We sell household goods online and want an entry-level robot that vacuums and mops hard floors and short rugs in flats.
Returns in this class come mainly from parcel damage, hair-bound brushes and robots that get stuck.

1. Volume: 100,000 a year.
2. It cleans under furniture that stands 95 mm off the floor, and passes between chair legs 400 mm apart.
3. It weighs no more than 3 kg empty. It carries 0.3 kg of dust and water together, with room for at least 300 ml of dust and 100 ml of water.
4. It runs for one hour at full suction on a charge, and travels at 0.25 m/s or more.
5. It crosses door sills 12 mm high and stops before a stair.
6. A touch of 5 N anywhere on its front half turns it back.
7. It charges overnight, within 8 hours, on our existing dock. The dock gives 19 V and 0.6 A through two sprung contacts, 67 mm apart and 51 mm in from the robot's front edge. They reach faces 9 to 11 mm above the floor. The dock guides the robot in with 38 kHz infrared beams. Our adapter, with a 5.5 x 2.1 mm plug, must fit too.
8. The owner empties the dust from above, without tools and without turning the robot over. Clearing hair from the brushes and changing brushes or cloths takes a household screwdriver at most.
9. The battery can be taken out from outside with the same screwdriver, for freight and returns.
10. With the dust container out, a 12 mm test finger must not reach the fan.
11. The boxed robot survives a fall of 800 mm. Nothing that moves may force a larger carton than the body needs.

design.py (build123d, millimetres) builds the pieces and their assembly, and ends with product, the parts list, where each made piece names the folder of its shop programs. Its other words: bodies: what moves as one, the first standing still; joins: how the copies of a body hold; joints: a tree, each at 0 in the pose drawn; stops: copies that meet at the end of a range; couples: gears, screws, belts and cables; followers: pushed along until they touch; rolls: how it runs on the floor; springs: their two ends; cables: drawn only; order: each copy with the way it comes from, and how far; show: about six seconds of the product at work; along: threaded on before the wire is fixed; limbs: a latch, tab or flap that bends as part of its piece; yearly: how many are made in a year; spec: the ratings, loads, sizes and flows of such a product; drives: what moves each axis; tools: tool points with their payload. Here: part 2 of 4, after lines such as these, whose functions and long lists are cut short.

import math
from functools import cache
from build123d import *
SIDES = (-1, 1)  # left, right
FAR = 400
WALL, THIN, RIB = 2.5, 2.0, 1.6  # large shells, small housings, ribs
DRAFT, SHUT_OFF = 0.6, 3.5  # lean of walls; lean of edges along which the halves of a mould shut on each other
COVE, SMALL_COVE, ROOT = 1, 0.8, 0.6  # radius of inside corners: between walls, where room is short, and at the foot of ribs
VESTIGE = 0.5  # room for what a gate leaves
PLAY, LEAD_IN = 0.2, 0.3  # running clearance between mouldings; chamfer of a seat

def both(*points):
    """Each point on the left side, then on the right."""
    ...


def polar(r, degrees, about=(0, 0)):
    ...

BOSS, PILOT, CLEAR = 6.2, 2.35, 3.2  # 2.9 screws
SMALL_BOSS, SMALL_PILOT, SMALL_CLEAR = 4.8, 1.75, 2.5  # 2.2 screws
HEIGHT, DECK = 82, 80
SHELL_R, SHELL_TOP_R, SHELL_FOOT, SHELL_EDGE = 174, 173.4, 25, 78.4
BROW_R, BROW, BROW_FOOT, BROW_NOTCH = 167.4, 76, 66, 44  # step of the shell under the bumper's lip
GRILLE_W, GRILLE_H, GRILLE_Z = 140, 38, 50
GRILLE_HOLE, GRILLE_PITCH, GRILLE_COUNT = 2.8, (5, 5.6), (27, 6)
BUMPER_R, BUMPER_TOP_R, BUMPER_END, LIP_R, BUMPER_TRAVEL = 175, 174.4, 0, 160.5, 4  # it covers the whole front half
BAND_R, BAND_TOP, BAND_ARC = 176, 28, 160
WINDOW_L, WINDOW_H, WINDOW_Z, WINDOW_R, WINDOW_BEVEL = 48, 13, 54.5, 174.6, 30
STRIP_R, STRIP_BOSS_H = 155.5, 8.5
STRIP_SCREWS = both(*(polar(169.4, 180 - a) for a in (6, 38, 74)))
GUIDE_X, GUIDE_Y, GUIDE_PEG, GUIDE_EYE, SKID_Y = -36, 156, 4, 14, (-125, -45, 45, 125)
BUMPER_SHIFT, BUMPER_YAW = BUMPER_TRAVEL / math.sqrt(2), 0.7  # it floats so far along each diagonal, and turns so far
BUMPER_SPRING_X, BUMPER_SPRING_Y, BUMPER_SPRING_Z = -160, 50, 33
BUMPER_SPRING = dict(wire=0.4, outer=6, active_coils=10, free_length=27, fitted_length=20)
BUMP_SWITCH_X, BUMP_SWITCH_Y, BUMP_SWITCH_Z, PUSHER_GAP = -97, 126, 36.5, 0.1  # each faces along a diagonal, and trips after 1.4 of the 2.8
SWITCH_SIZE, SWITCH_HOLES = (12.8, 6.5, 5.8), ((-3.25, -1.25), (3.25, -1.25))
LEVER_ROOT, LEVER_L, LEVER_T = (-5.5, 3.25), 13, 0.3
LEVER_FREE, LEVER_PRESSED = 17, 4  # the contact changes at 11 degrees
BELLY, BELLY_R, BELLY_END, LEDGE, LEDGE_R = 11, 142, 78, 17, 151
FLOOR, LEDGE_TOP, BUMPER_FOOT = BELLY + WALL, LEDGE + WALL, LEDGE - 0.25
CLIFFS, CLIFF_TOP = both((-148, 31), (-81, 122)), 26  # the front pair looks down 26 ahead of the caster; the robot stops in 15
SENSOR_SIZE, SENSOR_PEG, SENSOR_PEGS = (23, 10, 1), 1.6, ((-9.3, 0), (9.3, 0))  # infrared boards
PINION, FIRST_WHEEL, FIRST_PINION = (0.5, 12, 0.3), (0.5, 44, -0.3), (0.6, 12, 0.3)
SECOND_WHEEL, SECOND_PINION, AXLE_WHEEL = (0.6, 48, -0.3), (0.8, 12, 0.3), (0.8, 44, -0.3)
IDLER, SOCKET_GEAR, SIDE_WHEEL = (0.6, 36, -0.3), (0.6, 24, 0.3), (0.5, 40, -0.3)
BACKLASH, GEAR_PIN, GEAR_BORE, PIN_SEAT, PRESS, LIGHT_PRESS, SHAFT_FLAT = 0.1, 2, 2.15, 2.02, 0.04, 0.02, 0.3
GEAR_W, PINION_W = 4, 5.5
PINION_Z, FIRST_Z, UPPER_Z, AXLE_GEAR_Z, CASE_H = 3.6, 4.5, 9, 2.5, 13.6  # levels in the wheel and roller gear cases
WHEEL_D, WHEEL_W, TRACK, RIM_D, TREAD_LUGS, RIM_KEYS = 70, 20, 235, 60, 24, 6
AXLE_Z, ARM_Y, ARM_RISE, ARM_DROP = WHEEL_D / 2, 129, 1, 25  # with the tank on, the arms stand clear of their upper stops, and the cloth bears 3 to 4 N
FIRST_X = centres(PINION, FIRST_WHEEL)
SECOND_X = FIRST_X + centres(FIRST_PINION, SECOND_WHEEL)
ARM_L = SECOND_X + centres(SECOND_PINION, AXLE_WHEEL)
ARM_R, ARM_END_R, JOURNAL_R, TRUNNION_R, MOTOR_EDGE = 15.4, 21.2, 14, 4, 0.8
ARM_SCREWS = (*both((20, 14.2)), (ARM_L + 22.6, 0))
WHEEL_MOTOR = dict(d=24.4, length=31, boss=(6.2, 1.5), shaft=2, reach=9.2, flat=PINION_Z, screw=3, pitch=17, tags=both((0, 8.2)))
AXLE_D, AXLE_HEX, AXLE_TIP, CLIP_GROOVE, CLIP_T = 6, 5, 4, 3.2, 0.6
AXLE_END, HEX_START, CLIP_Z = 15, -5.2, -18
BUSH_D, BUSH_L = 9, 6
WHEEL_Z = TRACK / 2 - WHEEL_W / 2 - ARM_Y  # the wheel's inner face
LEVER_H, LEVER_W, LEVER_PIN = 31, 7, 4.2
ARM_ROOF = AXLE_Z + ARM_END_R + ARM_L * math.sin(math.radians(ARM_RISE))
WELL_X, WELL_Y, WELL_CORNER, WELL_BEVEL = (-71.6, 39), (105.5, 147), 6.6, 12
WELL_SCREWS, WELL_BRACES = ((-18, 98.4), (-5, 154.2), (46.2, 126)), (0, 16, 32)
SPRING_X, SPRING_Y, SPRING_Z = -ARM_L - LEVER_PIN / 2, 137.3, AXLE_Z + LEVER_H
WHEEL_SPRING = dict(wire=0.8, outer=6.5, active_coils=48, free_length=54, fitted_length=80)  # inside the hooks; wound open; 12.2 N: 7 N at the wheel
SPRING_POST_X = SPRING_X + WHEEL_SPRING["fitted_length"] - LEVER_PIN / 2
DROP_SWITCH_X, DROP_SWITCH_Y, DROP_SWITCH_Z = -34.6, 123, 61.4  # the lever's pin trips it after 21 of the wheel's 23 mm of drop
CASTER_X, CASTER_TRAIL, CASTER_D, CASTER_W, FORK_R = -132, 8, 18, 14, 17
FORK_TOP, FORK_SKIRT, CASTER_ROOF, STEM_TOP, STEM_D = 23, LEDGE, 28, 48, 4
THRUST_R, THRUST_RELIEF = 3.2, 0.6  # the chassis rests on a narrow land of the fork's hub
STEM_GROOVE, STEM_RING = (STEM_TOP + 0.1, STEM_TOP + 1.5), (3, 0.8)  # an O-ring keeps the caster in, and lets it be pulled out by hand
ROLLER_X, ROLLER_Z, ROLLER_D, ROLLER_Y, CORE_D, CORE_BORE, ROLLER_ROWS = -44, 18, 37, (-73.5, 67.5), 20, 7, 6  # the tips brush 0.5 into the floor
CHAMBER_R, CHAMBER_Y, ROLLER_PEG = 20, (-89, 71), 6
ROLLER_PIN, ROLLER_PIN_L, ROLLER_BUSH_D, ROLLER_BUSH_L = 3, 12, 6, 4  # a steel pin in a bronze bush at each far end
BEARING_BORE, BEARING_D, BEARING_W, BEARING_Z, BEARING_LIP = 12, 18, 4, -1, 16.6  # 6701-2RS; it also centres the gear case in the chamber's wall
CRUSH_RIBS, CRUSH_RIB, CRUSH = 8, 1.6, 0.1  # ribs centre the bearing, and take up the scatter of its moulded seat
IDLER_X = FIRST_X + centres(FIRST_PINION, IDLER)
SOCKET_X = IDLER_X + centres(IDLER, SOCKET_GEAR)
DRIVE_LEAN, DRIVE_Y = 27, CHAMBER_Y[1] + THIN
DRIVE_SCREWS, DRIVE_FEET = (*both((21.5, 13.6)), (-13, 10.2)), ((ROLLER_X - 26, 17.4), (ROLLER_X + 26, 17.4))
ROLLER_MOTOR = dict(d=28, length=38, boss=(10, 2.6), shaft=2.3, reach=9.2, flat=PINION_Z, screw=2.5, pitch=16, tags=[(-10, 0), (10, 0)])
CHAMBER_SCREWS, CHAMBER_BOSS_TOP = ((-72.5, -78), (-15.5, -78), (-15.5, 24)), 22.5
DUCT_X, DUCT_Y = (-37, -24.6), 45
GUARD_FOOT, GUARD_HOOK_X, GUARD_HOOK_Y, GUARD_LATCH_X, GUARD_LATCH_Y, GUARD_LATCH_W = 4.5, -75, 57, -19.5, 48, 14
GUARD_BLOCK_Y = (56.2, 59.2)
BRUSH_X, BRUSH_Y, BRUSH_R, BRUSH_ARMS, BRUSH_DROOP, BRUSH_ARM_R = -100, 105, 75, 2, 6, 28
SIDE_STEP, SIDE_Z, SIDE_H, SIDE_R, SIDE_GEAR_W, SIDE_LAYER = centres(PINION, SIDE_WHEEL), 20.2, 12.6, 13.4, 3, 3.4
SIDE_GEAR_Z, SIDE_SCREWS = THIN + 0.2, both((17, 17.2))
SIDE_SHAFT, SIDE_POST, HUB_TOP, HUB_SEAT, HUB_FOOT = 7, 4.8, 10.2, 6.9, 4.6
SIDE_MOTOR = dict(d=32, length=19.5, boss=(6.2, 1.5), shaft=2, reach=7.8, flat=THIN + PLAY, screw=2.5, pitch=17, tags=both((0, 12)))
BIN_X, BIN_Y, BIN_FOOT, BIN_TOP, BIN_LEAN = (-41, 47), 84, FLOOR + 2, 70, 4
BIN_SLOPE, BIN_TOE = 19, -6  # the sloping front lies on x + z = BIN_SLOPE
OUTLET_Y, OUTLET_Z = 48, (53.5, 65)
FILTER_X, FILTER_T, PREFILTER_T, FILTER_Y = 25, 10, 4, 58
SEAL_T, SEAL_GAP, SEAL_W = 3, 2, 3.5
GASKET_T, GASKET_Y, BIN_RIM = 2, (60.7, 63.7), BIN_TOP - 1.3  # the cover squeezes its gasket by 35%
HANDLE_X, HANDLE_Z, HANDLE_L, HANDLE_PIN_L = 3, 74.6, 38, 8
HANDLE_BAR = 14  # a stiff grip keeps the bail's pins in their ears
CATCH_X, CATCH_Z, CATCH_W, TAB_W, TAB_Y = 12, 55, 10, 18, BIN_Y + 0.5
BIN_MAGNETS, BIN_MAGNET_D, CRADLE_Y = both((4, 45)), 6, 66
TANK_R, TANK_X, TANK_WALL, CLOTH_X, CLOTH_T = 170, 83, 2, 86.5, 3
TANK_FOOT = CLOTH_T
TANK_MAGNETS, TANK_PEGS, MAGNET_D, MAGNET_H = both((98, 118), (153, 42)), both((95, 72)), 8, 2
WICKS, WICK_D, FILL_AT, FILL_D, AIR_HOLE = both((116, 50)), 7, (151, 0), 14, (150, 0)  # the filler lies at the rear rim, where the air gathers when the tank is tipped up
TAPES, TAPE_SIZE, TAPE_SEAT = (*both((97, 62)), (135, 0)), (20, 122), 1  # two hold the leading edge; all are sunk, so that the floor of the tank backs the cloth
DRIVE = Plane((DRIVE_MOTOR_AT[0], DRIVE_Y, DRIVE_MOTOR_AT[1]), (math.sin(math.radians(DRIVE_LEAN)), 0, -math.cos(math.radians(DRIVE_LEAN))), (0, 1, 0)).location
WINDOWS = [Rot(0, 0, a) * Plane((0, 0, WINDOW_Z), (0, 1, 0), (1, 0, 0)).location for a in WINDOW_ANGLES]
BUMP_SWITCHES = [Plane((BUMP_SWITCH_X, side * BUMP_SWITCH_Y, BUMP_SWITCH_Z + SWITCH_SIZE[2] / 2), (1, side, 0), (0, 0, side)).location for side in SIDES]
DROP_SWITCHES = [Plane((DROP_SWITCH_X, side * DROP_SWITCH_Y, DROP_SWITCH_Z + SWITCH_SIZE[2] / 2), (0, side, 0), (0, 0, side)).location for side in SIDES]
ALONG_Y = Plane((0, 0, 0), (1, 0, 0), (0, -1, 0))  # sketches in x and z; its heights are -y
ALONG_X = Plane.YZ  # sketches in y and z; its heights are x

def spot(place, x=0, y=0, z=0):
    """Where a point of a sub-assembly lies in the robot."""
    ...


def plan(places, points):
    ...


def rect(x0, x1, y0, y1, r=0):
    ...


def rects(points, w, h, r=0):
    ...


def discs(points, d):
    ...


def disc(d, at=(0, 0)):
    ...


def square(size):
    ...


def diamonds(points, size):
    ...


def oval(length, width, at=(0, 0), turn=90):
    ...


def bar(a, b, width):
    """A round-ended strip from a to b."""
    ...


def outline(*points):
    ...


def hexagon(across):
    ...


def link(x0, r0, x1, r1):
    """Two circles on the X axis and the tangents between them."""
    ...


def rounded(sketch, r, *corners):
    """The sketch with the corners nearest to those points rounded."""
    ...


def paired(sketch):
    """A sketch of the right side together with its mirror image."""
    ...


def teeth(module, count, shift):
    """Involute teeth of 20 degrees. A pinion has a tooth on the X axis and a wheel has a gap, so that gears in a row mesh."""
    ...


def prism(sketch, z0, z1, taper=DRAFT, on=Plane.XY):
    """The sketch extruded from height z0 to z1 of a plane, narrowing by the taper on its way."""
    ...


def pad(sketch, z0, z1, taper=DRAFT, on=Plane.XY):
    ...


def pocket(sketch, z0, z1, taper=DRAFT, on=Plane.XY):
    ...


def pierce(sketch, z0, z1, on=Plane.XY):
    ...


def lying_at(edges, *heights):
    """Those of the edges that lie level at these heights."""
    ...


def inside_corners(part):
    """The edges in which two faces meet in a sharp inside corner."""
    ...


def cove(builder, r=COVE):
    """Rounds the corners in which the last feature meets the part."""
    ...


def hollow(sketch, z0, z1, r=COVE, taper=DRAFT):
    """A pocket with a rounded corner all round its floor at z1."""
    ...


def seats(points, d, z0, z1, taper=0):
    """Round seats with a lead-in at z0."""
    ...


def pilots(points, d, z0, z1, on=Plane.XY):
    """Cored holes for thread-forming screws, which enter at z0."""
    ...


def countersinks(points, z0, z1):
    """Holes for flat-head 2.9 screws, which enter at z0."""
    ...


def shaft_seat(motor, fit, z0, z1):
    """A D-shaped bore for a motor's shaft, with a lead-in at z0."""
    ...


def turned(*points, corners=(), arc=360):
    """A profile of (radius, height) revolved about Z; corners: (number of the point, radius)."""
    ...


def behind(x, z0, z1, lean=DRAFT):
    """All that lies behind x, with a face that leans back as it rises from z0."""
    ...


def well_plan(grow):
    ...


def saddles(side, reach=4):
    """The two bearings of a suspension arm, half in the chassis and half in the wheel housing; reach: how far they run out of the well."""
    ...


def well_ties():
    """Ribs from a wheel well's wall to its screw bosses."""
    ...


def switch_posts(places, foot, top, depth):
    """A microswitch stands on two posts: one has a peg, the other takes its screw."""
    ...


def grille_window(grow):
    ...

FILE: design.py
def drum(r):
    """The inside of a wall of that radius, for pieces that are built facing +Z."""
    return prism(disc(2 * r), -FAR, FAR, 0, ALONG_Y)


GRILLE_R, GRILLE_LEAN = (SHELL_R + SHELL_TOP_R) / 2, math.degrees(math.atan2(SHELL_R - SHELL_TOP_R, SHELL_EDGE - SHELL_FOOT))


def make_grille():
    shape = lambda grow: grille_window(grow).moved(Pos(0, -GRILLE_Z))
    with BuildPart() as p:
        add((prism(shape(0), 140, FAR, 0) & drum(GRILLE_R)) - drum(GRILLE_R - WALL - 0.4))
        add((prism(shape(3) - shape(-1), 140, FAR, 0) & drum(GRILLE_R - WALL - 0.05)) - drum(GRILLE_R - WALL - 1.6))  # flange
        with BuildSketch(mode=Mode.PRIVATE) as holes:
            with GridLocations(*GRILLE_PITCH, *GRILLE_COUNT):
                Circle(GRILLE_HOLE / 2)
        pierce(holes.sketch, 140, 180)
    return p.part


# Bumper

def window_form(grow):
    """A window's outline, facing +Z. Its ends are bevelled, so that the slides of the mould draw straight out."""
    face = oval(WINDOW_L + 2 * grow, WINDOW_H + 2 * grow, turn=0).face().moved(Pos(0, 0, math.sqrt(WINDOW_R ** 2 - (WINDOW_L / 2) ** 2)))
    sheared = lambda side: extrude(face, 8, dir=(side * math.tan(math.radians(WINDOW_BEVEL)), 0, 1), both=True, mode=Mode.PRIVATE)
    left, right = (sheared(side) & prism(rect(0, side * FAR, -FAR, FAR), 0, FAR, 0) for side in SIDES)
    return left + right


def pusher_plan():
    """A shelf on the right flank, with a face square to its switch's diagonal."""
    face = LEVER_ROOT[1] + LEVER_L * math.sin(math.radians(LEVER_FREE)) + LEVER_T + PUSHER_GAP
    (x0, y0), (x1, y1) = plan(BUMP_SWITCHES[1:], ((2, face), (12, face)))
    return outline((x0 - 20, y0 - 1), (x0, y0), (x1, y1), (x1, y1 + 20), (x0 - 20, y1 + 20)) & disc(2 * (BUMPER_R - WALL + 0.6))


@cache
def make_bumper():
    inner, edge = BUMPER_R - WALL + 0.15, SHELL_EDGE + 0.4
    seat, z = BUMPER_SPRING_X, BUMPER_SPRING_Z
    nose = lambda y: -math.sqrt((inner + 0.6) ** 2 - y * y)
    with BuildPart() as p:
        add(turned((inner, BUMPER_FOOT), (BUMPER_R + 0.15, BUMPER_FOOT), (BUMPER_TOP_R, edge), (LIP_R, DECK + 0.4), (LIP_R, DECK - 1.8), (BUMPER_TOP_R - WALL, edge - 2), corners=[(2, 2), (3, 0.8), (5, 0.6)]))
        band = turned((BUMPER_R - 1, BUMPER_FOOT), (BAND_R, BUMPER_FOOT), (BAND_R - 0.1, BAND_TOP - 3), (BUMPER_R - 0.2, BAND_TOP + 0.5), (BUMPER_R - 1, BAND_TOP + 0.5), corners=[(2, 4)], arc=BAND_ARC)
        add(band.rotate(Axis.Z, 180 - BAND_ARC / 2))
        add(behind(BUMPER_END, BUMPER_FOOT - 1, HEIGHT, -0.5), mode=Mode.SUBTRACT)
        add([window_form(0.1).moved(place) for place in WINDOWS], mode=Mode.SUBTRACT)
        # Bosses for the strip, spring tongues and switch pushers
        for at in STRIP_SCREWS:
            pad(bar(at, tuple(v * 1.009 for v in at), BOSS - 0.2), BUMPER_FOOT + STRIP_BOSS_H, BUMPER_FOOT)
        pilots(STRIP_SCREWS, PILOT, BUMPER_FOOT, BUMPER_FOOT + STRIP_BOSS_H)
        for side in SIDES:
            tongue = outline((nose(BUMPER_SPRING_Y), z - 5), (seat, z - 4.5), (seat, z - 2.3), (seat + 6, z - 1.8), (seat + 7, z), (seat + 6, z + 1.8), (seat, z + 2.3), (seat, z + 4.5), (nose(BUMPER_SPRING_Y), z + 5))
            add(prism(tongue, -FAR, FAR, 0, ALONG_Y) & prism(rects([(side * BUMPER_SPRING_Y, z)], THIN - 0.2, 20), -BUMPER_R, seat + 15, DRAFT, ALONG_X))
        shelves = prism(rects([(0, BUMP_SWITCH_Z + SWITCH_SIZE[2] / 2)], FAR, WALL), BUMP_SWITCH_X - 16, BUMP_SWITCH_X + 6, DRAFT, ALONG_X)
        add(prism(paired(pusher_plan()), 0, HEIGHT, 0) & shelves)
        # Skids under the lip, which ride on the shell's step
        skids = [prism(rects([(y, BROW + 2.1)], RIB, 4), nose(y) - 3, nose(y) + 22, DRAFT, ALONG_X) for y in SKID_Y]
        add(Part([s.solid() for s in skids]) & turned((LIP_R + 1.5, BROW), (BUMPER_TOP_R - 1.5, BROW), (BUMPER_TOP_R - 1.5, edge - 1.2), (LIP_R + 1.5, DECK - 0.8)))
    return p.part


def make_bumper_strip():
    """Its two square windows float on the chassis's pegs: a hit on a flank moves the bumper along one diagonal, a hit on the nose along both."""
    under, edge, guides = BUMPER_FOOT - THIN, BUMPER_R - 0.8, both((GUIDE_X - BUMPER_TRAVEL / 2, GUIDE_Y))
    x, y = CLIFFS[2]
    with BuildPart() as p:
        ring = turned((STRIP_R, under), (edge - 1.8, under), (edge, under + 0.6), (edge, BUMPER_FOOT), (STRIP_R, BUMPER_FOOT))  # its ramp rides onto a 15 mm sill
        add(ring - behind(BUMPER_END - 2, under - 1, HEIGHT, 0))
        pad(discs(guides, GUIDE_EYE), under, BUMPER_FOOT, 0)
        pierce(diamonds(guides, GUIDE_PEG + BUMPER_SHIFT), under, BUMPER_FOOT)
        pierce(rects(both((x, y)), 20, 18, 3), under, BUMPER_FOOT)  # clears the view of the front cliff sensors
        pierce(paired(rect(-ARM_L - 8, 0, 0, WELL_Y[1] + 0.5, 2)), under, BUMPER_FOOT)  # lets the wheels' arms drop while the bumper is pushed in
        countersinks(STRIP_SCREWS, under, BUMPER_FOOT)
    return p.part


WINDOW_SEAT = 167.7


def make_window():
    with BuildPart() as p:
        add((window_form(0) & drum(WINDOW_R)) - drum(WINDOW_R - WALL))
        # Posts for the sensor board
        pad(discs(SENSOR_PEGS, 2.8), WINDOW_R - THIN, WINDOW_SEAT, 1)
        pad(discs(SENSOR_PEGS, SENSOR_PEG), WINDOW_SEAT, WINDOW_SEAT - 1.6, 0)
    return p.part


def spring(sizes):
    with BuildPart() as p:
        pad(disc(sizes["outer"]) - disc(sizes["outer"] - 2 * sizes["wire"]), 0, sizes["fitted_length"], 0)
    return p.part


def make_bumper_spring():
    return spring(BUMPER_SPRING)


# Tank and cloth

TANK_SEAM = LEDGE - TANK_WALL


def tank_plan(inset, corner=5):
    shape = disc(2 * (TANK_R - inset)) & rect(TANK_X + inset, FAR, -FAR, FAR)
    return rounded(shape, corner - inset, *both((TANK_X, TANK_R)))


def tank_room(floor):
    with BuildPart(mode=Mode.PRIVATE) as room:
        pad(tank_plan(TANK_WALL), TANK_SEAM, floor, 2)
        fillet(room.edges().group_by(Axis.Z)[0], 1.2)
    return room.part


def make_tank_base():
    floor = TANK_FOOT + TANK_WALL
    with BuildPart() as p:
        pad(tank_plan(0), TANK_SEAM, TANK_FOOT, 2)
        fillet(p.edges().group_by(Axis.Z)[0], 3)
        add(tank_room(floor), mode=Mode.SUBTRACT)
        # Recesses for the tapes, baffles, wick seats and the air inlet
        tapes = lambda grow: rects(TAPES, TAPE_SIZE[0] + 2 * grow, TAPE_SIZE[1] + 2 + 2 * grow, 1 + grow)
        add(prism(tapes(TANK_WALL), floor - 0.5, floor + TAPE_SEAT + 2, 0) & prism(tank_plan(1.2), TANK_FOOT, TANK_SEAM, 0) - tank_room(floor + TAPE_SEAT))
        pierce(tapes(PLAY), TANK_FOOT, TANK_FOOT + TAPE_SEAT)
        pad(rects(both((120, 25), (112, 85)), 34, RIB), floor - 0.5, TANK_SEAM)
        cove(p, ROOT)
        pad(discs(WICKS, WICK_D + 3), floor - 0.5, floor + 1, 0)
        pierce(discs(WICKS, WICK_D - 0.4) + disc(1.2, AIR_HOLE), TANK_FOOT, floor + 1)
    return p.part


PLUG_SEAT = LEDGE - 2.4


def make_tank_top():
    with BuildPart() as p:
        pad(tank_plan(0), TANK_SEAM, LEDGE, 0)
        # Locating tongue, magnet cups, filler and pegs
        pad(tank_plan(TANK_WALL + 0.15) - tank_plan(TANK_WALL + 1.35), TANK_SEAM, TANK_SEAM - 1.8, 0)
        pad(discs(TANK_MAGNETS, MAGNET_D + 3), TANK_SEAM, LEDGE - MAGNET_H - 1.5, 0)
        pad(disc(FILL_D + 14, FILL_AT), TANK_SEAM, PLUG_SEAT - TANK_WALL, 0)
        pad(discs(TANK_PEGS, 5), LEDGE, LEDGE + 3, 4)
        pierce(discs(TANK_MAGNETS, MAGNET_D + 0.1), LEDGE - MAGNET_H, LEDGE)
        pierce(disc(FILL_D + 10.4, FILL_AT), PLUG_SEAT, LEDGE)
        pierce(disc(FILL_D, FILL_AT), 0, LEDGE)
        pocket(discs(TANK_PEGS, 2.2), TANK_SEAM, LEDGE + 1.4, 2)
    return p.part


def make_fill_plug():
    r = FILL_D / 2 + 0.4
    with BuildPart() as p:
        add(turned((0, 2), (r + 2, 2), (r + 2, 0), (r, 0), (r, -4), (r - 0.8, -5), (r - 2.2, -5), (r - 2.2, 0), (0, 0)))
        pad(rect(r, r + 4.2, -2.5, 2.5, 1), 0.8, 2, 0)  # pull tab
    return p.part


def make_mop_cloth():
    with BuildPart() as p:
        pad(rounded(disc(2 * TANK_R + 1) & rect(CLOTH_X, FAR, -FAR, FAR), 8.5, *both((CLOTH_X, TANK_R))), 0, CLOTH_T, 0)
    return p.part


# Gears

def webbed(gear, width, hub):
    """A wheel from z = 0, cored on both faces between its hub and its rim."""
    pad(teeth(*gear), 0, width, 0)
    web = disc(gear[0] * (gear[1] - 3.1) - 3) - disc(hub)
    pierce(web, 0, width / 2 - 0.9)
    pierce(web, width / 2 + 0.9, width)


def pinion(motor):
    with BuildPart() as p:
        pad(teeth(*PINION), 0, PINION_W, 0)
        shaft_seat(motor, PRESS, PINION_W, 0)
    return p.part


def compound_gear(wheel, width, small, length):
    with BuildPart() as p:
        webbed(wheel, width, small[0] * (small[1] + 3))
        pad(teeth(*small), width, length, 0)
        seats([(0, 0)], GEAR_BORE, length, 0)
    return p.part


def make_motor_pinion():
    return pinion(WHEEL_MOTOR)


def make_roller_pinion():
    return pinion(ROLLER_MOTOR)


def make_first_gear():
    return compound_gear(FIRST_WHEEL, GEAR_W, FIRST_PINION, CASE_H - PLAY - FIRST_Z)


def make_second_gear():
    return compound_gear(SECOND_WHEEL, GEAR_W, SECOND_PINION, UPPER_Z + GEAR_W - THIN - PLAY)


def make_side_gear():
    return compound_gear(SIDE_WHEEL, SIDE_GEAR_W, PINION, SIDE_GEAR_W + SIDE_LAYER)


AXLE_GEAR_GATE, IDLER_GATE, GATE_PAD = (8, 0), (5.6, 0), 2.4  # pads in the webs, sunk below the faces


def make_axle_gear():
    with BuildPart() as p:
        webbed(AXLE_WHEEL, UPPER_Z - 0.5 - AXLE_GEAR_Z, AXLE_D + 5)
        pad(disc(GATE_PAD, AXLE_GEAR_GATE), 2.5, VESTIGE, 3)
        seats([(0, 0)], AXLE_D - 2 * PRESS, UPPER_Z - 0.5 - AXLE_GEAR_Z, 0)
    return p.part


def make_idler_gear():
    with BuildPart() as p:
        webbed(IDLER, GEAR_W, 6)
        pad(disc(GATE_PAD, IDLER_GATE), GEAR_W / 2, VESTIGE, 3)
        seats([(0, 0)], GEAR_BORE, GEAR_W, 0)
    return p.part


BEARING_END, SOCKET_PIN_Z, SOCKET_GATE_R = BEARING_Z + BEARING_W, CASE_H + ROLLER_BUSH_L - ROLLER_PIN_L, 6


def make_socket_gear():
    """Pressed into the ball bearing at its socket, and onto a steel pin at its other end."""
    top = CASE_H - PLAY
    with BuildPart() as p:
        pad(teeth(*SOCKET_GEAR), UPPER_Z - PLAY, top, 0)
        pad(disc(BEARING_BORE + 1.6), UPPER_Z - PLAY, BEARING_END, 1)
        pad(disc(BEARING_BORE + PRESS), BEARING_END, -THIN, 0)
        chamfer(p.edges().group_by(Axis.Z)[0], LEAD_IN)
        pocket(square(ROLLER_PEG + 0.3), -THIN, SOCKET_PIN_Z - 1.4, 0.5)
        chamfer(p.faces().sort_by(Axis.Z)[0].inner_wires()[0].edges(), 0.4)
        pocket(disc(10) - disc(ROLLER_PIN + 3.4), top, SOCKET_PIN_Z + 0.6, 1)
        seats([(0, 0)], ROLLER_PIN - 2 * PRESS, top, SOCKET_PIN_Z)
    return p.part


def make_brush_gear():
    """The last gear of a side brush, with its shaft and the square post for the brush."""
    shoulder, tip = HUB_TOP - SIDE_Z - SIDE_GEAR_Z, HUB_SEAT - SIDE_Z - SIDE_GEAR_Z
    with BuildPart() as p:
        webbed(SIDE_WHEEL, SIDE_GEAR_W, SIDE_SHAFT + 2)
        pad(disc(SIDE_SHAFT), 0, shoulder, 0.5)
        pad(square(SIDE_POST) & disc(6.2), shoulder, tip, 0)
        pocket(disc(3.2), SIDE_GEAR_W, shoulder + 6, 0.5)
        pilots([(0, 0)], SMALL_PILOT, tip, shoulder + 7)
    return p.part


# Wheel modules

def motor_holes(motor, x=0):
    return both((x, motor["pitch"] / 2))


def motor_seat(motor, x, z0, z1):
    """Holes for a motor's pilot and its two screws."""
    pierce(disc(motor["boss"][0] + 0.05, (x, 0)) + discs(motor_holes(motor, x), motor["screw"] + 0.3), z0, z1)


def pin_seats(pins, mouths, floor):
    """Blind seats that keep the gears' pins captive."""
    for at, mouth in zip(pins, mouths):
        seats([at], PIN_SEAT, mouth, floor)


def arm_plan(inset):
    return link(0, ARM_R - inset, ARM_L, ARM_END_R - inset)


ARM_PINS, KEEPER_Z = ((FIRST_X, 0), (SECOND_X, 0)), PINION_Z + PINION_W + 0.4


def make_wheel_gear_case():
    """The same on both sides. Its sleeve holds the motor and is the arm's inner pivot."""
    shoulder = WELL_Y[0] + PLAY - ARM_Y
    with BuildPart() as p:
        pad(arm_plan(0) + discs(ARM_SCREWS, SMALL_BOSS + 1), CASE_H, 0)
        hollow(arm_plan(THIN) - discs(ARM_SCREWS, SMALL_BOSS), CASE_H, THIN)
        pad(disc(2 * ARM_R - 0.9), 0, shoulder, 0.7)
        pad(disc(2 * JOURNAL_R), shoulder, shoulder - 3, 1)
        pad(discs(ARM_PINS, 4.6), 0, -1.2, 0)
        seats([(0, 0)], WHEEL_MOTOR["d"] + 0.7, shoulder - 3, 0, DRAFT)
        pad(disc(BUSH_D + 4, (ARM_L, 0)), 0, AXLE_GEAR_Z - PLAY - BUSH_L - 1.2)
        fillet([edge for edge in lying_at(inside_corners(p.part), 0) if edge.is_closed and edge.radius > BUSH_D / 2], MOTOR_EDGE)  # round the motor's seat and the bush's boss
        pad(disc(5, ARM_PINS[0]), THIN, FIRST_Z - PLAY, 0)
        motor_seat(WHEEL_MOTOR, 0, 0, THIN)
        seats([(ARM_L, 0)], BUSH_D - 2 * PRESS, THIN, AXLE_GEAR_Z - PLAY - BUSH_L)
        pierce(disc(AXLE_D + 1, (ARM_L, 0)), -BUSH_L, 0)
        pin_seats(ARM_PINS, (FIRST_Z - PLAY, THIN), 0)
        pilots(ARM_SCREWS, SMALL_PILOT, CASE_H, THIN)
    return p.part


LEVER_PIN_END, OUTER_BUSH_Z = -1, UPPER_Z - 0.3


@cache
def make_left_gear_cover():
    """Carries the arm's outer pivot and the lever for the spring."""
    face, shoulder = CASE_H + THIN, WELL_Y[1] - PLAY - ARM_Y
    with BuildPart() as p:
        pad(arm_plan(0) + discs(ARM_SCREWS, SMALL_BOSS + 1) + bar((0, 0), (0, LEVER_H), LEVER_W), CASE_H, face, 0)
        pad(arm_plan(THIN + 0.15) - arm_plan(THIN + 1.15) - discs(ARM_SCREWS, SMALL_BOSS + 0.6) - disc(2 * ARM_R, (SECOND_X, 0)) - disc(26, (FIRST_X, 0)), CASE_H, CASE_H - 1.5, 0)  # lap
        pad(bar((0, ARM_R + 4), (0, LEVER_H), LEVER_W), CASE_H, CASE_H - 1.8, 0)
        pad(disc(LEVER_PIN, (0, LEVER_H)), CASE_H - 1.8, LEVER_PIN_END, 0.5)
        pad(disc(BUSH_D + 4, (ARM_L, 0)), CASE_H, UPPER_Z)
        pad(disc(5, ARM_PINS[1]), CASE_H, UPPER_Z + GEAR_W + PLAY, 0)
        pad(disc(2 * TRUNNION_R + 3), face, shoulder, 0)
        pad(disc(2 * TRUNNION_R), shoulder, shoulder + 3, 0)
        pad(disc(2 * TRUNNION_R - 0.8), CASE_H, KEEPER_Z)  # keeps the pinion on its shaft
        pocket(disc(2 * TRUNNION_R - 3.4), KEEPER_Z, shoulder + 1.2)
        pad(discs(ARM_PINS, 4.6), face, face + 1.6, 0)
        seats([(ARM_L, 0)], BUSH_D - 2 * PRESS, UPPER_Z, OUTER_BUSH_Z + BUSH_L)
        pin_seats(ARM_PINS, (CASE_H, UPPER_Z + GEAR_W + PLAY), face + 0.6)
        pierce(disc(AXLE_D + 1, (ARM_L, 0)) + discs(ARM_SCREWS, SMALL_CLEAR), UPPER_Z, face)
    return p.part


def mirrored(piece):
    with BuildPart() as p:
        add(piece)
        mirror(about=Plane.XZ, mode=Mode.REPLACE)
    return p.part


def make_right_gear_cover():
    return mirrored(make_left_gear_cover())


AXLE_TIP_Z = CLIP_Z - 2.6


def make_axle():
    """Knurled under the gear; the hexagon drives the wheel, and an E-clip keeps it on."""
    r, tip, groove = (AXLE_D - PRESS) / 2, AXLE_TIP / 2, CLIP_GROOVE / 2
    with BuildPart() as p:
        add(turned((0, AXLE_END), (r - 0.4, AXLE_END), (r, AXLE_END - 0.4), (r, HEX_START), (0, HEX_START)))
        pad(hexagon(AXLE_HEX), HEX_START, CLIP_Z + 0.5, 0)
        add(turned((0, CLIP_Z + 0.5), (tip, CLIP_Z + 0.5), (tip, AXLE_TIP_Z + 0.3), (tip - 0.3, AXLE_TIP_Z), (0, AXLE_TIP_Z)))
        pierce(disc(AXLE_D) - disc(2 * groove), CLIP_Z - CLIP_T - 0.1, CLIP_Z - 0.05)
    return p.part


RIM_FLANGE = 1.5


def rim_keys(width, height):
    with BuildSketch() as s:
        with PolarLocations(RIM_D / 2 - 0.5, RIM_KEYS):
            Rectangle(2 * height + 1, width)
    return s.sketch


def make_wheel():
    dish = CLIP_Z - WHEEL_Z
    with BuildSketch() as spokes:
        with PolarLocations(RIM_D / 4 + 1, RIM_KEYS, 180 / RIM_KEYS):
            Rectangle(RIM_D / 2 - 5, RIB)
    with BuildPart() as p:
        pad(disc(RIM_D + 3), 0, RIM_FLANGE, 3)
        pad(disc(RIM_D + 0.2), RIM_FLANGE, WHEEL_W)
        pocket(disc(RIM_D - 2 * THIN), WHEEL_W, THIN)
        pad(disc(27), THIN, dish + THIN, 20)
        pad(spokes.sketch, THIN - 0.5, 11)
        pad(disc(AXLE_HEX + 5.4), THIN, HEX_START - WHEEL_Z)
        pocket(disc(24), 0, dish, 20)
        fillet(inside_corners(p.part), SMALL_COVE)
        pad(rim_keys(2.4, 1.1), RIM_FLANGE, WHEEL_W)
        pocket(hexagon(AXLE_HEX + 0.4), WHEEL_W, dish, 0.5)
        pocket(hexagon(AXLE_HEX + 1), HEX_START - WHEEL_Z, HEX_START - WHEEL_Z - 0.5, 45)
    return p.part


def make_tyre():
    """Its lugs run right across, so that a sill's edge can enter the gaps."""
    base = WHEEL_D - 4
    with BuildSketch() as lugs:
        with PolarLocations(base / 2, TREAD_LUGS):
            Rectangle(6, 5.4)
        Circle(WHEEL_D / 2, mode=Mode.INTERSECT)
    with BuildPart() as p:
        pad(disc(base), RIM_FLANGE, WHEEL_W, 0)
        pad(lugs.sketch, RIM_FLANGE, WHEEL_W, 0)
        pierce(disc(RIM_D - 1) + rim_keys(2.4, 1.1), 0, WHEEL_W)
    return p.part


def hook_window():
    """Lets the mould form the nose that keeps the spring's hook on its post."""
    blade = prism(rect(SPRING_POST_X + 0.3, SPRING_POST_X + 5, SPRING_Y - 2.1, SPRING_Y + 2.1), ARM_ROOF - 1, SPRING_Z + 2, SHUT_OFF)
    return blade - prism(disc(LEVER_PIN, (SPRING_POST_X, SPRING_Y)), AXLE_Z, HEIGHT, 0)


def well_bevel(inset):
    """All that lies over the housing's front edge, where the bumper's side board comes near."""
    x, z = WELL_X[0] - THIN, ARM_ROOF + THIN - WELL_BEVEL - inset * math.sqrt(2)
    return prism(outline((x - 20, z - 20), (x + 40, z + 40), (x - 20, z + 40)), -FAR, FAR, 0, ALONG_Y)


@cache
def make_right_wheel_housing():
    roof, arch = ARM_ROOF + THIN, WHEEL_D / 2 + 2.3
    hood = lambda grow: prism(disc(2 * (arch + grow), (0, AXLE_Z)), 0, -FAR, 0, ALONG_Y) & prism(rect(-FAR, FAR, WELL_Y[0] + 1 - grow, ARM_Y + 1 + grow), AXLE_Z + 1, HEIGHT)
    stop = -ARM_L + (roof - AXLE_Z) * math.tan(math.radians(ARM_DROP)) + LEVER_W / 2 / math.cos(math.radians(ARM_DROP))
    x, y, z = SPRING_POST_X, SPRING_Y, SPRING_Z
    with BuildPart() as p:
        pad(well_plan(WALL - 0.1), AXLE_Z, roof)
        fillet(p.edges().group_by(Axis.Z)[-1], 2.5)
        add(well_bevel(0), mode=Mode.SUBTRACT)
        add(hood(THIN))
        fillet(lying_at(inside_corners(p.part), roof), COVE)
        for boss, wall in well_ties():
            pad(bar(boss, wall, BOSS + 1), AXLE_Z, AXLE_Z + THIN, 0)
        add(prism(well_plan(0), AXLE_Z, ARM_ROOF) - well_bevel(THIN), mode=Mode.SUBTRACT)
        fillet(inside_corners(p.part).filter_by(lambda edge: AXLE_Z + 5 < edge.center().Z < roof - 1), SMALL_COVE)
        with BuildPart(mode=Mode.SUBTRACT) as room:
            add(hood(0))
            fillet(room.edges().filter_by(lambda edge: edge.center().Z > ARM_ROOF), COVE)
        add(saddles(1), mode=Mode.SUBTRACT)
        # The slot's rear edge stops the arm's lever when the wheel hangs free
        pierce(rect(-ARM_L - LEVER_W / 2 - 0.9, stop, ARM_Y + 9, WELL_Y[1] - 1.6) + rect(-ARM_L - 2.8, stop, ARM_Y + LEVER_PIN_END - 1, ARM_Y + 10), ARM_ROOF - 1, roof + 1)
        pad(discs(plan(DROP_SWITCHES[1:], SWITCH_HOLES[1:]), SMALL_BOSS), ARM_ROOF, ARM_ROOF - 2.5, 0)
        switch_posts(DROP_SWITCHES[1:], roof - 0.5, DROP_SWITCH_Z, DROP_SWITCH_Z - ARM_ROOF + 2.5)
        # Round post for the spring's hook, on a pedestal
        pad(rect(x - 2.5, x + 1, y - 4, y + 4), roof - 0.5, z - 1)
        pad(disc(LEVER_PIN, (x, y)), roof - 0.5, z + 3, 0)
        pad(rect(x, x + 3.8, y - 1.2, y + 1.2), z + 1.2, z + 3, 0)
        add(hook_window() & prism(square(FAR), AXLE_Z, roof, 0), mode=Mode.SUBTRACT)
        pierce(discs(WELL_SCREWS, CLEAR), AXLE_Z, AXLE_Z + THIN)
    return p.part


def make_left_wheel_housing():
    return mirrored(make_right_wheel_housing())


def make_wheel_spring():
    return spring(WHEEL_SPRING)


# Caster

CHEEK_Y = CASTER_W / 2 + VESTIGE

def make_caster_fork():
    """Its cheeks are skids: they lift the nose over a sill until 4 mm are left for the roller."""
    axle, skirt = (CASTER_TRAIL, CASTER_D / 2), FORK_SKIRT
    with BuildPart() as p:
        add(turned((0, CASTER_ROOF), (THRUST_R, CASTER_ROOF), (4.6, CASTER_ROOF - THRUST_RELIEF), (4.7, FORK_TOP), (FORK_R - 0.3, FORK_TOP),
                   (FORK_R, skirt), (FORK_R - 1.8, skirt), (FORK_R - 2.1, FORK_TOP - THIN), (0, FORK_TOP - THIN), corners=[(4, 3), (7, 1.2)]))
        cheek = outline((-FORK_R, FORK_TOP - 1.5), (-FORK_R, skirt + 1), (-1.5, 4), (9, 4), (12, CASTER_D / 2), (13, FORK_TOP - 1.5))
        cheek = rounded(cheek, 4, (-1.5, 4), (9, 4))
        for side in SIDES:
            add(prism(cheek, -FAR, FAR, 0, ALONG_Y) & prism(rect(-FAR, FAR, side * (CHEEK_Y - 0.1), side * (CHEEK_Y + 2.6)) & disc(2 * FORK_R - 2), FORK_TOP - 1.7, 0, 0.5))
        pierce(disc(GEAR_PIN - PRESS, axle), -FORK_R, FORK_R, ALONG_Y)
        seats([(0, 0)], STEM_D - PRESS, FORK_TOP - THIN, CASTER_ROOF)
    return p.part


def make_caster_roller():
    half, r = CASTER_W / 2, CASTER_D / 2
    with BuildPart() as p:
        with BuildSketch(Plane.XZ):
            with BuildLine():
                ThreePointArc((r - 1.6, -half), (r, 0), (r - 1.6, half))
                Polyline((r - 1.6, half), (GEAR_BORE / 2, half), (GEAR_BORE / 2, -half), (r - 1.6, -half))
            make_face()
        revolve(axis=Axis.Z)
        for side in SIDES:
            pocket(disc(CASTER_D - 6.4) - disc(5.6), side * half, side * 1, 1)
    return p.part


STEM_HEAD, STEM_HEAD_R, STEM_END = FORK_TOP - THIN, 3.4, STEM_GROOVE[1] + 1.5


def make_caster_stem():
    r = STEM_D / 2
    with BuildPart() as p:
        add(turned((0, STEM_HEAD - 1.6), (STEM_HEAD_R, STEM_HEAD - 1.6), (STEM_HEAD_R, STEM_HEAD), (r, STEM_HEAD), (r, STEM_END - 0.4), (r - 0.4, STEM_END), (0, STEM_END), corners=[(1, 0.5)]))
        pierce(disc(STEM_D + 1) - disc(CLIP_GROOVE), *STEM_GROOVE)
    return p.part


# Roller unit

def arch(r, foot, at=(ROLLER_X, ROLLER_Z)):
    """The brush chamber's section: a round roof on walls that spread by 3 degrees."""
    right, left = polar(r, 3, at), polar(r, 177, at)
    spread = (right[1] - foot) * math.tan(math.radians(3))
    with BuildSketch() as s:
        with BuildLine():
            ThreePointArc(right, (at[0], at[1] + r), left)
            Polyline(left, (left[0] - spread, foot), (right[0] + spread, foot), right)
        make_face()
    return s.sketch


def slope(offset):
    """The plane of the bin's sloping front, moved into the bin by the offset. Its X runs down the slope."""
    return Plane((0, 0, BIN_SLOPE + offset * math.sqrt(2)), (1, 0, -1), (1, 0, 1))


def above_slope(offset):
    return prism(square(FAR), 0, FAR, 0, slope(offset))


def duct_mouth(grow):
    """The duct's opening as it lies in the slope."""
    return rect(DUCT_X[0] * math.sqrt(2) - grow, DUCT_X[1] * math.sqrt(2) + grow, -DUCT_Y - grow, DUCT_Y + grow, 2 + grow)


def duct_room():
    return prism(rect(DUCT_X[0] - 0.4, DUCT_X[1] + 0.3, -DUCT_Y - 0.4, DUCT_Y + 0.4, 2), ROLLER_Z, HEIGHT)


def bearing_recess():
    """The hole for the socket gear, with a step that centres the ball bearing and keeps it in."""
    bore = lambda d, depth: prism(disc(d, (ROLLER_X, ROLLER_Z)), -DRIVE_Y, depth - DRIVE_Y, 0, ALONG_Y)
    return bore(BEARING_LIP, THIN + 1) + bore(BEARING_D + 0.1, -BEARING_Z)


@cache
def make_brush_housing():
    outside = CHAMBER_R + THIN
    with BuildPart() as p:
        add(prism(arch(outside, FLOOR), -DRIVE_Y, FAR, 0, ALONG_Y) & prism(rect(-FAR, FAR, CHAMBER_Y[0] - THIN, FAR), FLOOR, HEIGHT))
        # The duct rises behind the roller to the bin's seal
        add(prism(rect(DUCT_X[0] - 3.4, DUCT_X[1] + 2.9, -DUCT_Y - 3.4, DUCT_Y + 3.4, 4), FLOOR, HEIGHT) - above_slope(-SEAL_GAP))
        fillet(inside_corners(p.part), COVE)
        for x, y in CHAMBER_SCREWS:
            pad(disc(BOSS + 0.2, (x, y)) + bar((x, y), (ROLLER_X, y), RIB), FLOOR, CHAMBER_BOSS_TOP)
        for x, z in DRIVE_FEET:
            inward = math.copysign(1, ROLLER_X - x)
            pad(outline((x - 3.2 * inward, FLOOR), (x + 5 * inward, FLOOR), (x + 5 * inward, z + 3), (x - 3 * inward, z + 3)), -DRIVE_Y, 9 - DRIVE_Y, 0, ALONG_Y)
        with BuildPart(mode=Mode.SUBTRACT) as room:
            add(prism(arch(CHAMBER_R, FLOOR - 1), -FAR, FAR, 0, ALONG_Y) & prism(rect(-FAR, FAR, *CHAMBER_Y), FLOOR - 1, HEIGHT))
            fillet(room.edges().filter_by(GeomType.ELLIPSE), ROOT)
        add(duct_room(), mode=Mode.SUBTRACT)
        pilots(CHAMBER_SCREWS, PILOT, FLOOR, CHAMBER_BOSS_TOP)
        pilots(DRIVE_FEET, PILOT, -DRIVE_Y, 9 - DRIVE_Y, ALONG_Y)
        add(bearing_recess(), mode=Mode.SUBTRACT)
    return p.part


def drive_plan(inset):
    return link(0, 15 - inset, IDLER_X, 14.2 - inset) + link(IDLER_X, 14.1 - inset, SOCKET_X, 11 - inset)


DRIVE_PINS, DRIVE_PIN_Z = ((FIRST_X, 0), (IDLER_X, 0)), 1.2
DRIVE_EARS = [spot(DRIVE.inverse(), x, DRIVE_Y, z)[:2] for x, z in DRIVE_FEET]


def bush_seat(at, mouth, press=2 * PRESS):
    seats([at], ROLLER_BUSH_D - press, mouth, mouth + ROLLER_BUSH_L)
    pierce(disc(ROLLER_PIN + 0.6, at), mouth, mouth + 2 * ROLLER_BUSH_L)


def make_roller_gear_case():
    with BuildPart() as p:
        pad(drive_plan(0) + discs(DRIVE_SCREWS, SMALL_BOSS + 1), 0, CASE_H)
        pad(bar(*DRIVE_EARS, BOSS + 1), 0, THIN, 0)
        pocket(drive_plan(THIN) - discs(DRIVE_SCREWS, SMALL_BOSS), CASE_H, THIN)
        pad(disc(BEARING_D + 3, (SOCKET_X, 0)), THIN, BEARING_END + 1.4)
        pad(disc(5, DRIVE_PINS[0]), THIN, FIRST_Z - PLAY, 0)
        pad(disc(5, DRIVE_PINS[1]), THIN, UPPER_Z - PLAY)
        motor_seat(ROLLER_MOTOR, 0, 0, THIN)
        seats([(SOCKET_X, 0)], BEARING_D + PLAY, 0, BEARING_END)
        ribs = [polar((BEARING_D + CRUSH_RIB - CRUSH) / 2, 360 * k / CRUSH_RIBS, (SOCKET_X, 0)) for k in range(CRUSH_RIBS)]
        pad(discs(ribs, CRUSH_RIB), 2 * LEAD_IN, BEARING_END, 0)
        pierce(disc(BEARING_LIP, (SOCKET_X, 0)), BEARING_END, UPPER_Z)
        pin_seats(DRIVE_PINS, (FIRST_Z - PLAY, UPPER_Z - PLAY), DRIVE_PIN_Z)
        pierce(discs(DRIVE_EARS, CLEAR), 0, THIN)
        pilots(DRIVE_SCREWS, SMALL_PILOT, CASE_H, THIN)
    return p.part


def make_roller_gear_cover():
    with BuildPart() as p:
        pad(drive_plan(0) + discs(DRIVE_SCREWS, SMALL_BOSS + 1), CASE_H, CASE_H + THIN, 0)
        pad(disc(5, DRIVE_PINS[1]), CASE_H, UPPER_Z + GEAR_W + PLAY, 0)
        pad(discs(DRIVE_PINS, 4.6), CASE_H + THIN, CASE_H + THIN + 1, 0)
        pad(disc(6) - disc(3), CASE_H, KEEPER_Z)  # keeps the pinion on its shaft
        pad(disc(ROLLER_BUSH_D + 4, (SOCKET_X, 0)), CASE_H + THIN, CASE_H + ROLLER_BUSH_L + 1, 0)
        bush_seat((SOCKET_X, 0), CASE_H, 1.5 * PRESS)  # filled nylon takes a lighter press
        pierce(disc(2 * SOCKET_GATE_R + 2.4, (SOCKET_X, 0)) - disc(2 * SOCKET_GATE_R - 2.4, (SOCKET_X, 0)), CASE_H, CASE_H + VESTIGE)  # clears the socket gear's gate
        pin_seats(DRIVE_PINS, (CASE_H, UPPER_Z + GEAR_W + PLAY), CASE_H + THIN - 0.2)
        pierce(discs(DRIVE_SCREWS, SMALL_CLEAR), CASE_H, CASE_H + THIN)
    return p.part


ROLLER_L = ROLLER_Y[1] - ROLLER_Y[0]


def roller_foot(grow):
    """The dovetail on which a flap or a bristle strip slides into the core."""
    return outline((CORE_D / 2 - 3 - grow, -1.7 - grow), (CORE_D / 2 + grow, -0.9 - grow), (CORE_D / 2 + grow, 0.9 + grow), (CORE_D / 2 - 3 - grow, 1.7 + grow))


def core_section():
    return disc(CORE_D) - square(CORE_BORE) - [roller_foot(0.1).rotate(Axis.Z, k * 360 / ROLLER_ROWS) for k in range(ROLLER_ROWS)]


def flap_section():
    return roller_foot(0) + outline((CORE_D / 2, -0.9), (ROLLER_D / 2, -0.45), (ROLLER_D / 2, 0.45), (CORE_D / 2, 0.9))


def make_roller_core():
    with BuildPart() as p:
        pad(core_section(), 0, ROLLER_L, 0)
    return p.part


def make_roller_flap():
    with BuildPart() as p:
        pad(flap_section(), 0, ROLLER_L, 0)
    return p.part


def roller_cap():
    """A flange that shuts the core's slots, with a square plug below."""
    pad(disc(CORE_D), 0, THIN, 0)
    pad(square(CORE_BORE + 2 * PRESS), 0, -3, 0)
    pad(square(CORE_BORE + 2 * PRESS), -3, -10, 1)


def make_drive_cap():
    with BuildPart() as p:
        roller_cap()
        pad(square(ROLLER_PEG), THIN, THIN + 7, 0.5)
        chamfer(p.edges().group_by(Axis.Z)[-1], 0.5)
        pocket(disc(3.6), -10, 0, 1)
        pocket(disc(2.4), 0, THIN + 5.5, 1)
    return p.part


BLOCK_GAP, BLOCK_T = 1.2, 5.4
BLOCK_Y, IDLE_PIN_Z = ROLLER_Y[0] - THIN - BLOCK_GAP, THIN + BLOCK_GAP + ROLLER_BUSH_L - ROLLER_PIN_L


def make_idle_cap():
    with BuildPart() as p:
        roller_cap()
        seats([(0, 0)], ROLLER_PIN - 2 * PRESS, THIN, IDLE_PIN_Z)
        pocket(disc(3.6), -10, IDLE_PIN_Z - RIB, 1)
    return p.part


def make_roller_bearing():
    """Shuts the chamber's idle end and stands on the guard."""
    shape = lambda inset: arch(CHAMBER_R - 0.6 - inset, BELLY - ROLLER_Z + inset, (0, 0))
    with BuildPart() as p:
        pad(shape(0), 0, BLOCK_T)
        pocket(shape(RIB) - disc(ROLLER_BUSH_D + 4) - rect(-3.5, 3.5, -FAR, 0), BLOCK_T, THIN)
        bush_seat((0, 0), 0)
    return p.part


GUARD_X, GUARD_Y = 24.5, (CHAMBER_Y[0] - 4, DRIVE_Y - 0.4)
LATCH_TOP = 26


def latch_width(side):
    return prism(rects([(GUARD_LATCH_X, side * GUARD_LATCH_Y)], 40, GUARD_LATCH_W), BELLY - THIN - 2, LATCH_TOP + 1, SHUT_OFF)


def hook_width(side):
    return prism(rects([(GUARD_HOOK_X, side * GUARD_HOOK_Y)], 40, 8), BELLY - THIN, LATCH_TOP, SHUT_OFF)


def guard_relief():
    """Clears the ball bearing."""
    return prism(disc(BEARING_D + 0.8, (ROLLER_X, ROLLER_Z)), -ROLLER_Y[1], -GUARD_Y[1], 0, ALONG_Y)


def make_brush_guard():
    """Frames the suction mouth. Two hooks hold its front and two sprung latches its rear."""
    under, x, hook = BELLY - THIN, GUARD_LATCH_X, GUARD_HOOK_X
    mouth = (BLOCK_Y + 0.4, ROLLER_Y[1] + THIN + 0.8)
    across = lambda *points: outline(*((ROLLER_X + dx, z) for dx, z in (*points, *((-dx, z) for dx, z in points[::-1]))))
    latch = outline((x, BELLY), (x + 0.3, LATCH_TOP - 1), (x + 1.5, LATCH_TOP), (x + 5, LATCH_TOP), (x + 6.2, LATCH_TOP - 1), (x + 7.7, FLOOR + 3.4), (x + 8.9, FLOOR + 0.8),
                    (x + 8.9, FLOOR + PLAY), (x + 8, FLOOR + PLAY), (x + 7.9, under - 2), (x + 6.5, under - 2), (x + 6.2, FLOOR + 3), (x + 4.7, LATCH_TOP - 1.5), (x + 1.8, LATCH_TOP - 1.5), (x + 1.5, under), (x - 1, under))
    claw = outline((ROLLER_X - GUARD_X + 1, under), (hook + 0.3, under), (hook + 0.2, FLOOR + PLAY), (hook - 2.5, FLOOR + PLAY), (hook - 2.5, FLOOR + THIN), (hook + 2.2, FLOOR + THIN), (hook + 2.4, BELLY), (ROLLER_X - GUARD_X + 1, BELLY))
    with BuildPart() as p:
        pad(rect(ROLLER_X - GUARD_X, ROLLER_X + GUARD_X, *GUARD_Y, 2), under, BELLY, 0)
        add(prism(across((GUARD_X, under), (18, GUARD_FOOT)), -FAR, FAR, 0, ALONG_Y) & prism(rect(-FAR, FAR, mouth[0] - 2.3, GUARD_Y[1]), under, 0, 2))
        add(prism(across((CHAMBER_R, BELLY + 1), (CHAMBER_R - 0.1, 9.6), (15.5, 6), (15.4, 0)), -FAR, FAR, 0, ALONG_Y) & prism(rect(-FAR, FAR, *mouth), BELLY + 1, 0), mode=Mode.SUBTRACT)
        add(guard_relief(), mode=Mode.SUBTRACT)
        pad(rects([(ROLLER_X, BLOCK_Y - BLOCK_T - PLAY - 1)], 30, 2), BELLY, BELLY + 4, 2)  # keeps the roller in its socket
        pad(paired(rect(x - 2.5, x + 7.9, *GUARD_BLOCK_Y)), under, BELLY, 0)
        pad(paired(rect(x, x + 7.9, *GUARD_BLOCK_Y)), BELLY, FLOOR, 3)  # take a sill's push, so that the hooks stay in
        for side in SIDES:
            add(prism(claw, -FAR, FAR, 0, ALONG_Y) & hook_width(side))
            add(prism(latch, -FAR, FAR, 0, ALONG_Y) & latch_width(side))
    return p.part


LIP_SIZE = (13, 140, 1)


def make_guard_lip():
    with BuildPart() as p:
        pad(rect(0, LIP_SIZE[0], -LIP_SIZE[1] / 2, LIP_SIZE[1] / 2, 1), 0, LIP_SIZE[2], 0)
    return p.part


# Side brushes

SIDE_PINS, SIDE_MOTOR_X = ((SIDE_STEP, 0), (2 * SIDE_STEP, 0)), 3 * SIDE_STEP


def side_plan(inset):
    return bar((0, 0), (SIDE_MOTOR_X, 0), 2 * (SIDE_R - inset))


def make_side_gear_case():
    with BuildPart() as p:
        pad(side_plan(0), SIDE_H, 0)
        pad(bar(*SIDE_SCREWS, BOSS + 1), SIDE_H - THIN, SIDE_H, 0)
        hollow(side_plan(1.8), SIDE_H, THIN)
        pad(disc(SIDE_SHAFT + 4.2), 0, HUB_TOP + 0.8 - SIDE_Z)
        pad(disc(4.4, SIDE_PINS[1]), THIN, SIDE_GEAR_Z + SIDE_LAYER - PLAY)
        pad(discs(SIDE_PINS, 4.4), 0, -1.2, 0)
        pad(disc(4, (SIDE_MOTOR_X, 0)), THIN, SIDE_H - PINION_W - 3 * PLAY)  # keeps the pinion on its shaft
        seats([(0, 0)], SIDE_SHAFT + PLAY, THIN, -SIDE_Z, 0.5)
        pin_seats(SIDE_PINS, (THIN, SIDE_GEAR_Z + SIDE_LAYER - PLAY), 0)
        pierce(discs(SIDE_SCREWS, CLEAR), 0, SIDE_H)
    return p.part


def make_side_gear_cover():
    with BuildPart() as p:
        pad(side_plan(0) + bar(*SIDE_SCREWS, BOSS + 1) + disc(SIDE_MOTOR["d"] - 2, (SIDE_MOTOR_X, 0)), SIDE_H, SIDE_H + THIN, 0)
        pad((side_plan(1.9) - side_plan(3.1)) & rect(-FAR, SIDE_STEP, -FAR, FAR), SIDE_H, SIDE_H - 2, 0)  # lap
        pad(disc(4.4), SIDE_H, SIDE_GEAR_Z + SIDE_GEAR_W + PLAY)
        pad(disc(3), SIDE_GEAR_Z + SIDE_GEAR_W + PLAY, SIDE_GEAR_Z, 0)  # upper journal of the brush gear
        pad(disc(4.4, SIDE_PINS[0]), SIDE_H, SIDE_GEAR_Z + SIDE_GEAR_W + SIDE_LAYER + PLAY)
        motor_seat(SIDE_MOTOR, SIDE_MOTOR_X, SIDE_H, SIDE_H + THIN)
        pad(disc(4.4, SIDE_PINS[0]), SIDE_H + THIN, SIDE_H + THIN + 1.2, 0)
        pin_seats(SIDE_PINS, (SIDE_GEAR_Z + SIDE_GEAR_W + SIDE_LAYER + PLAY, SIDE_H), SIDE_H + THIN)
        pierce(discs(SIDE_SCREWS, CLEAR), SIDE_H, SIDE_H + THIN)
    return p.part


TUFT_D, TUFT_ROOT, HUB_D = 2.4, 8, 24
TUFT_Z = 0.4 + (BRUSH_R - BRUSH_ARM_R) * math.tan(math.radians(BRUSH_DROOP))
TUFTS = [Rot(0, 0, k * 360 / BRUSH_ARMS) * Pos(BRUSH_ARM_R, 0, TUFT_Z) * Rot(0, 90 + BRUSH_DROOP, 0) for k in range(BRUSH_ARMS)]


def brush_blank():
    """TPU of 95 Shore A: the square hole carries the torque, and the arms still bend."""
    with BuildPart() as p:
        add(turned((0, HUB_TOP), (HUB_D / 2 - 0.3, HUB_TOP), (HUB_D / 2, 7.1), (HUB_D / 2 - 2.5, HUB_FOOT), (0, HUB_FOOT)))
        add([prism(disc(4.8), 0, HUB_D / 2 - 2 - BRUSH_ARM_R, 0).moved(place) for place in TUFTS])
        pocket(disc(HUB_D - 5.5) - disc(SIDE_POST + 7), HUB_TOP, HUB_SEAT + 1, 2)
        pierce(square(SIDE_POST + 0.1), 0, HUB_TOP)
        pierce(disc(7.4), 0, HUB_SEAT)
    return p.part


def make_side_brush():
    with BuildPart() as p:
        add(brush_blank())
        add([prism(disc(TUFT_D - 0.1), 1, -TUFT_ROOT, 0).moved(place) for place in TUFTS], mode=Mode.SUBTRACT)
    return p.part


# Bin

def bin_back(offset):
    """The plane of the bin's leaning rear wall, moved out by the offset. Its X is y, and its Y is the height."""
    lean = math.radians(BIN_LEAN)
    return Plane((BIN_X[1] - BIN_TOP * math.tan(lean) + offset / math.cos(lean), 0, 0), (0, 1, 0), (math.cos(lean), 0, -math.sin(lean)))


def outlet(grow):
    return rect(-OUTLET_Y - grow, OUTLET_Y + grow, OUTLET_Z[0] - grow, OUTLET_Z[1] + grow, 2 + grow)


def bin_plan(inset):
    return rect(BIN_X[0] + inset, BIN_X[1] - inset, -BIN_Y + inset, BIN_Y - inset, 5 - inset)


def bin_form(inset):
    """The bin's outside, or with an inset the room in it."""
    front = outline((-FAR, BIN_SLOPE + FAR + inset * math.sqrt(2)), (BIN_TOE + inset, BIN_SLOPE - BIN_TOE + inset * (math.sqrt(2) - 1)), (BIN_TOE + inset + 1, 0), (-FAR, 0))
    return prism(bin_plan(inset), BIN_TOP, BIN_FOOT + inset) - prism(front, -FAR, FAR, 0, ALONG_Y) - prism(square(FAR), 0, 20, 0, bin_back(-inset - 0.3))


FILTER_FRONT, FILTER_BACK, FILTER_WALL, FILTER_LIP = FILTER_X - PREFILTER_T - 0.1, FILTER_X + FILTER_T + 0.1, FILTER_Y + SEAL_GAP, FILTER_Y - 3


@cache
def make_bin():
    floor = BIN_FOOT + THIN - 0.5
    with BuildPart() as p:
        add(bin_form(0))
        add(bin_form(THIN), mode=Mode.SUBTRACT)
        # Walls up to the cover shut off the clean side, and guide the filters
        guide = rect(FILTER_FRONT - 2.2, FAR, FILTER_WALL, FILTER_WALL + 2.2) + [rect(x, x + 2.2, FILTER_LIP, FILTER_WALL + 1) for x in (FILTER_FRONT - 2.2, FILTER_BACK)]
        add(prism(paired(guide), floor, BIN_TOP, 0.5) & bin_form(1))
        pierce(square(FAR), BIN_RIM, HEIGHT)
        fillet(inside_corners(p.part), COVE)
        # Barbs for the cover's tabs, and blind cups for the magnets
        barb = outline((BIN_Y - 1, CATCH_Z), (TAB_Y + 0.85, CATCH_Z), (TAB_Y + 0.85, CATCH_Z + 0.5), (BIN_Y - 1, CATCH_Z + 4.5))
        pad(barb + barb.mirror(Plane.YZ), CATCH_X - CATCH_W / 2, CATCH_X + CATCH_W / 2, 0, ALONG_X)
        pad(discs(BIN_MAGNETS, BIN_MAGNET_D + 3), floor, BIN_FOOT + MAGNET_H + 1.5, 0)
        pierce(discs(BIN_MAGNETS, BIN_MAGNET_D + 0.1), BIN_FOOT, BIN_FOOT + MAGNET_H)
        add(prism(rect(*DUCT_X, -DUCT_Y, DUCT_Y, 2), 0, BIN_TOP, 0) - above_slope(THIN + 0.5), mode=Mode.SUBTRACT)
        pierce(outlet(0), BIN_X[1] - 6, FAR, ALONG_X)
    return p.part


def tab_window():
    return rect(CATCH_X - CATCH_W / 2 - 0.4, CATCH_X + CATCH_W / 2 + 0.4, CATCH_Z, CATCH_Z + 3.4)


def partition_strips(grow):
    return paired(rect(FILTER_FRONT - 2.2, FAR, GASKET_Y[0] - grow, GASKET_Y[1] + grow))


def make_cover_gasket():
    """Seals the cover on the rim, and on the two walls beside the filter."""
    with BuildPart() as p:
        pad(bin_plan(0) - (lip_plan(0) - partition_strips(0)), 0, GASKET_T, 0)
    return p.part


def lip_plan(inset):
    inset += THIN + 0.25
    return rect(BIN_X[0] + inset, BIN_X[1] - 0.45 - inset, -BIN_Y + inset, BIN_Y - inset, 5 - inset)


def make_bin_cover():
    """Comes off with the handle when its two tabs are lifted. The gasket holds the tabs up against their barbs."""
    pivot, top = (HANDLE_X, HANDLE_Z), BIN_TOP + THIN
    tabs = lambda inner: paired(rect(CATCH_X - TAB_W / 2, CATCH_X + TAB_W / 2, inner, TAB_Y + RIB))
    ear = disc(5.6, pivot) + outline((HANDLE_X - 6, top), (HANDLE_X + 6, top), polar(2.8, 35, pivot), polar(2.8, 145, pivot))
    with BuildPart() as p:
        pad(bin_plan(0) + tabs(BIN_Y - 1), BIN_TOP, top, 0)
        pad(lip_plan(0) - lip_plan(1.4) - partition_strips(1.2), BIN_TOP, BIN_RIM - 2, 0.5)
        pad(rects([(FILTER_FRONT - 1.1, 0), (FILTER_BACK + 1.1, 0)], RIB, 2 * FILTER_LIP), BIN_TOP, BIN_TOP - 6)  # stiffen it over the filter's seal
        fillet(inside_corners(p.part), ROOT)
        pad(tabs(TAB_Y), BIN_TOP, CATCH_Z - 4, 0.5)
        fillet(inside_corners(p.part).filter_by(Axis.X), 0.4)
        for side in SIDES:
            add(prism(ear, -FAR, FAR, 0, ALONG_Y) & prism(rect(-FAR, FAR, side * BIN_Y, side * (BIN_Y - THIN)), top, HEIGHT))
        pierce(tab_window() + disc(GEAR_BORE, pivot), -FAR, FAR, ALONG_Y)
    return p.part


HANDLE_Y, HANDLE_T = BIN_Y - THIN - 0.4, 2 * (HANDLE_Z - BIN_TOP - THIN)


def make_bin_handle():
    """A bail, built about its pivot. It lies on the cover."""
    with BuildPart() as p:
        bail = rect(-HANDLE_L, 20, -HANDLE_Y, HANDLE_Y, 12) - rect(HANDLE_BAR - HANDLE_L, 30, 4 - HANDLE_Y, HANDLE_Y - 4, 8)
        pad(bail & rect(-FAR, 0, -FAR, FAR), -1.5, 1.5, 0)
        pad(rects(both((HANDLE_BAR / 2 - HANDLE_L, 50)), RIB, 8), -HANDLE_T / 2, HANDLE_T / 2, 0)  # feet
        for side in SIDES:
            pad(disc(HANDLE_T - 0.4), side * HANDLE_Y, side * (BIN_Y - HANDLE_PIN_L), 0, ALONG_Y)
        pierce(disc(GEAR_PIN - LIGHT_PRESS), -FAR, FAR, ALONG_Y)
    return p.part
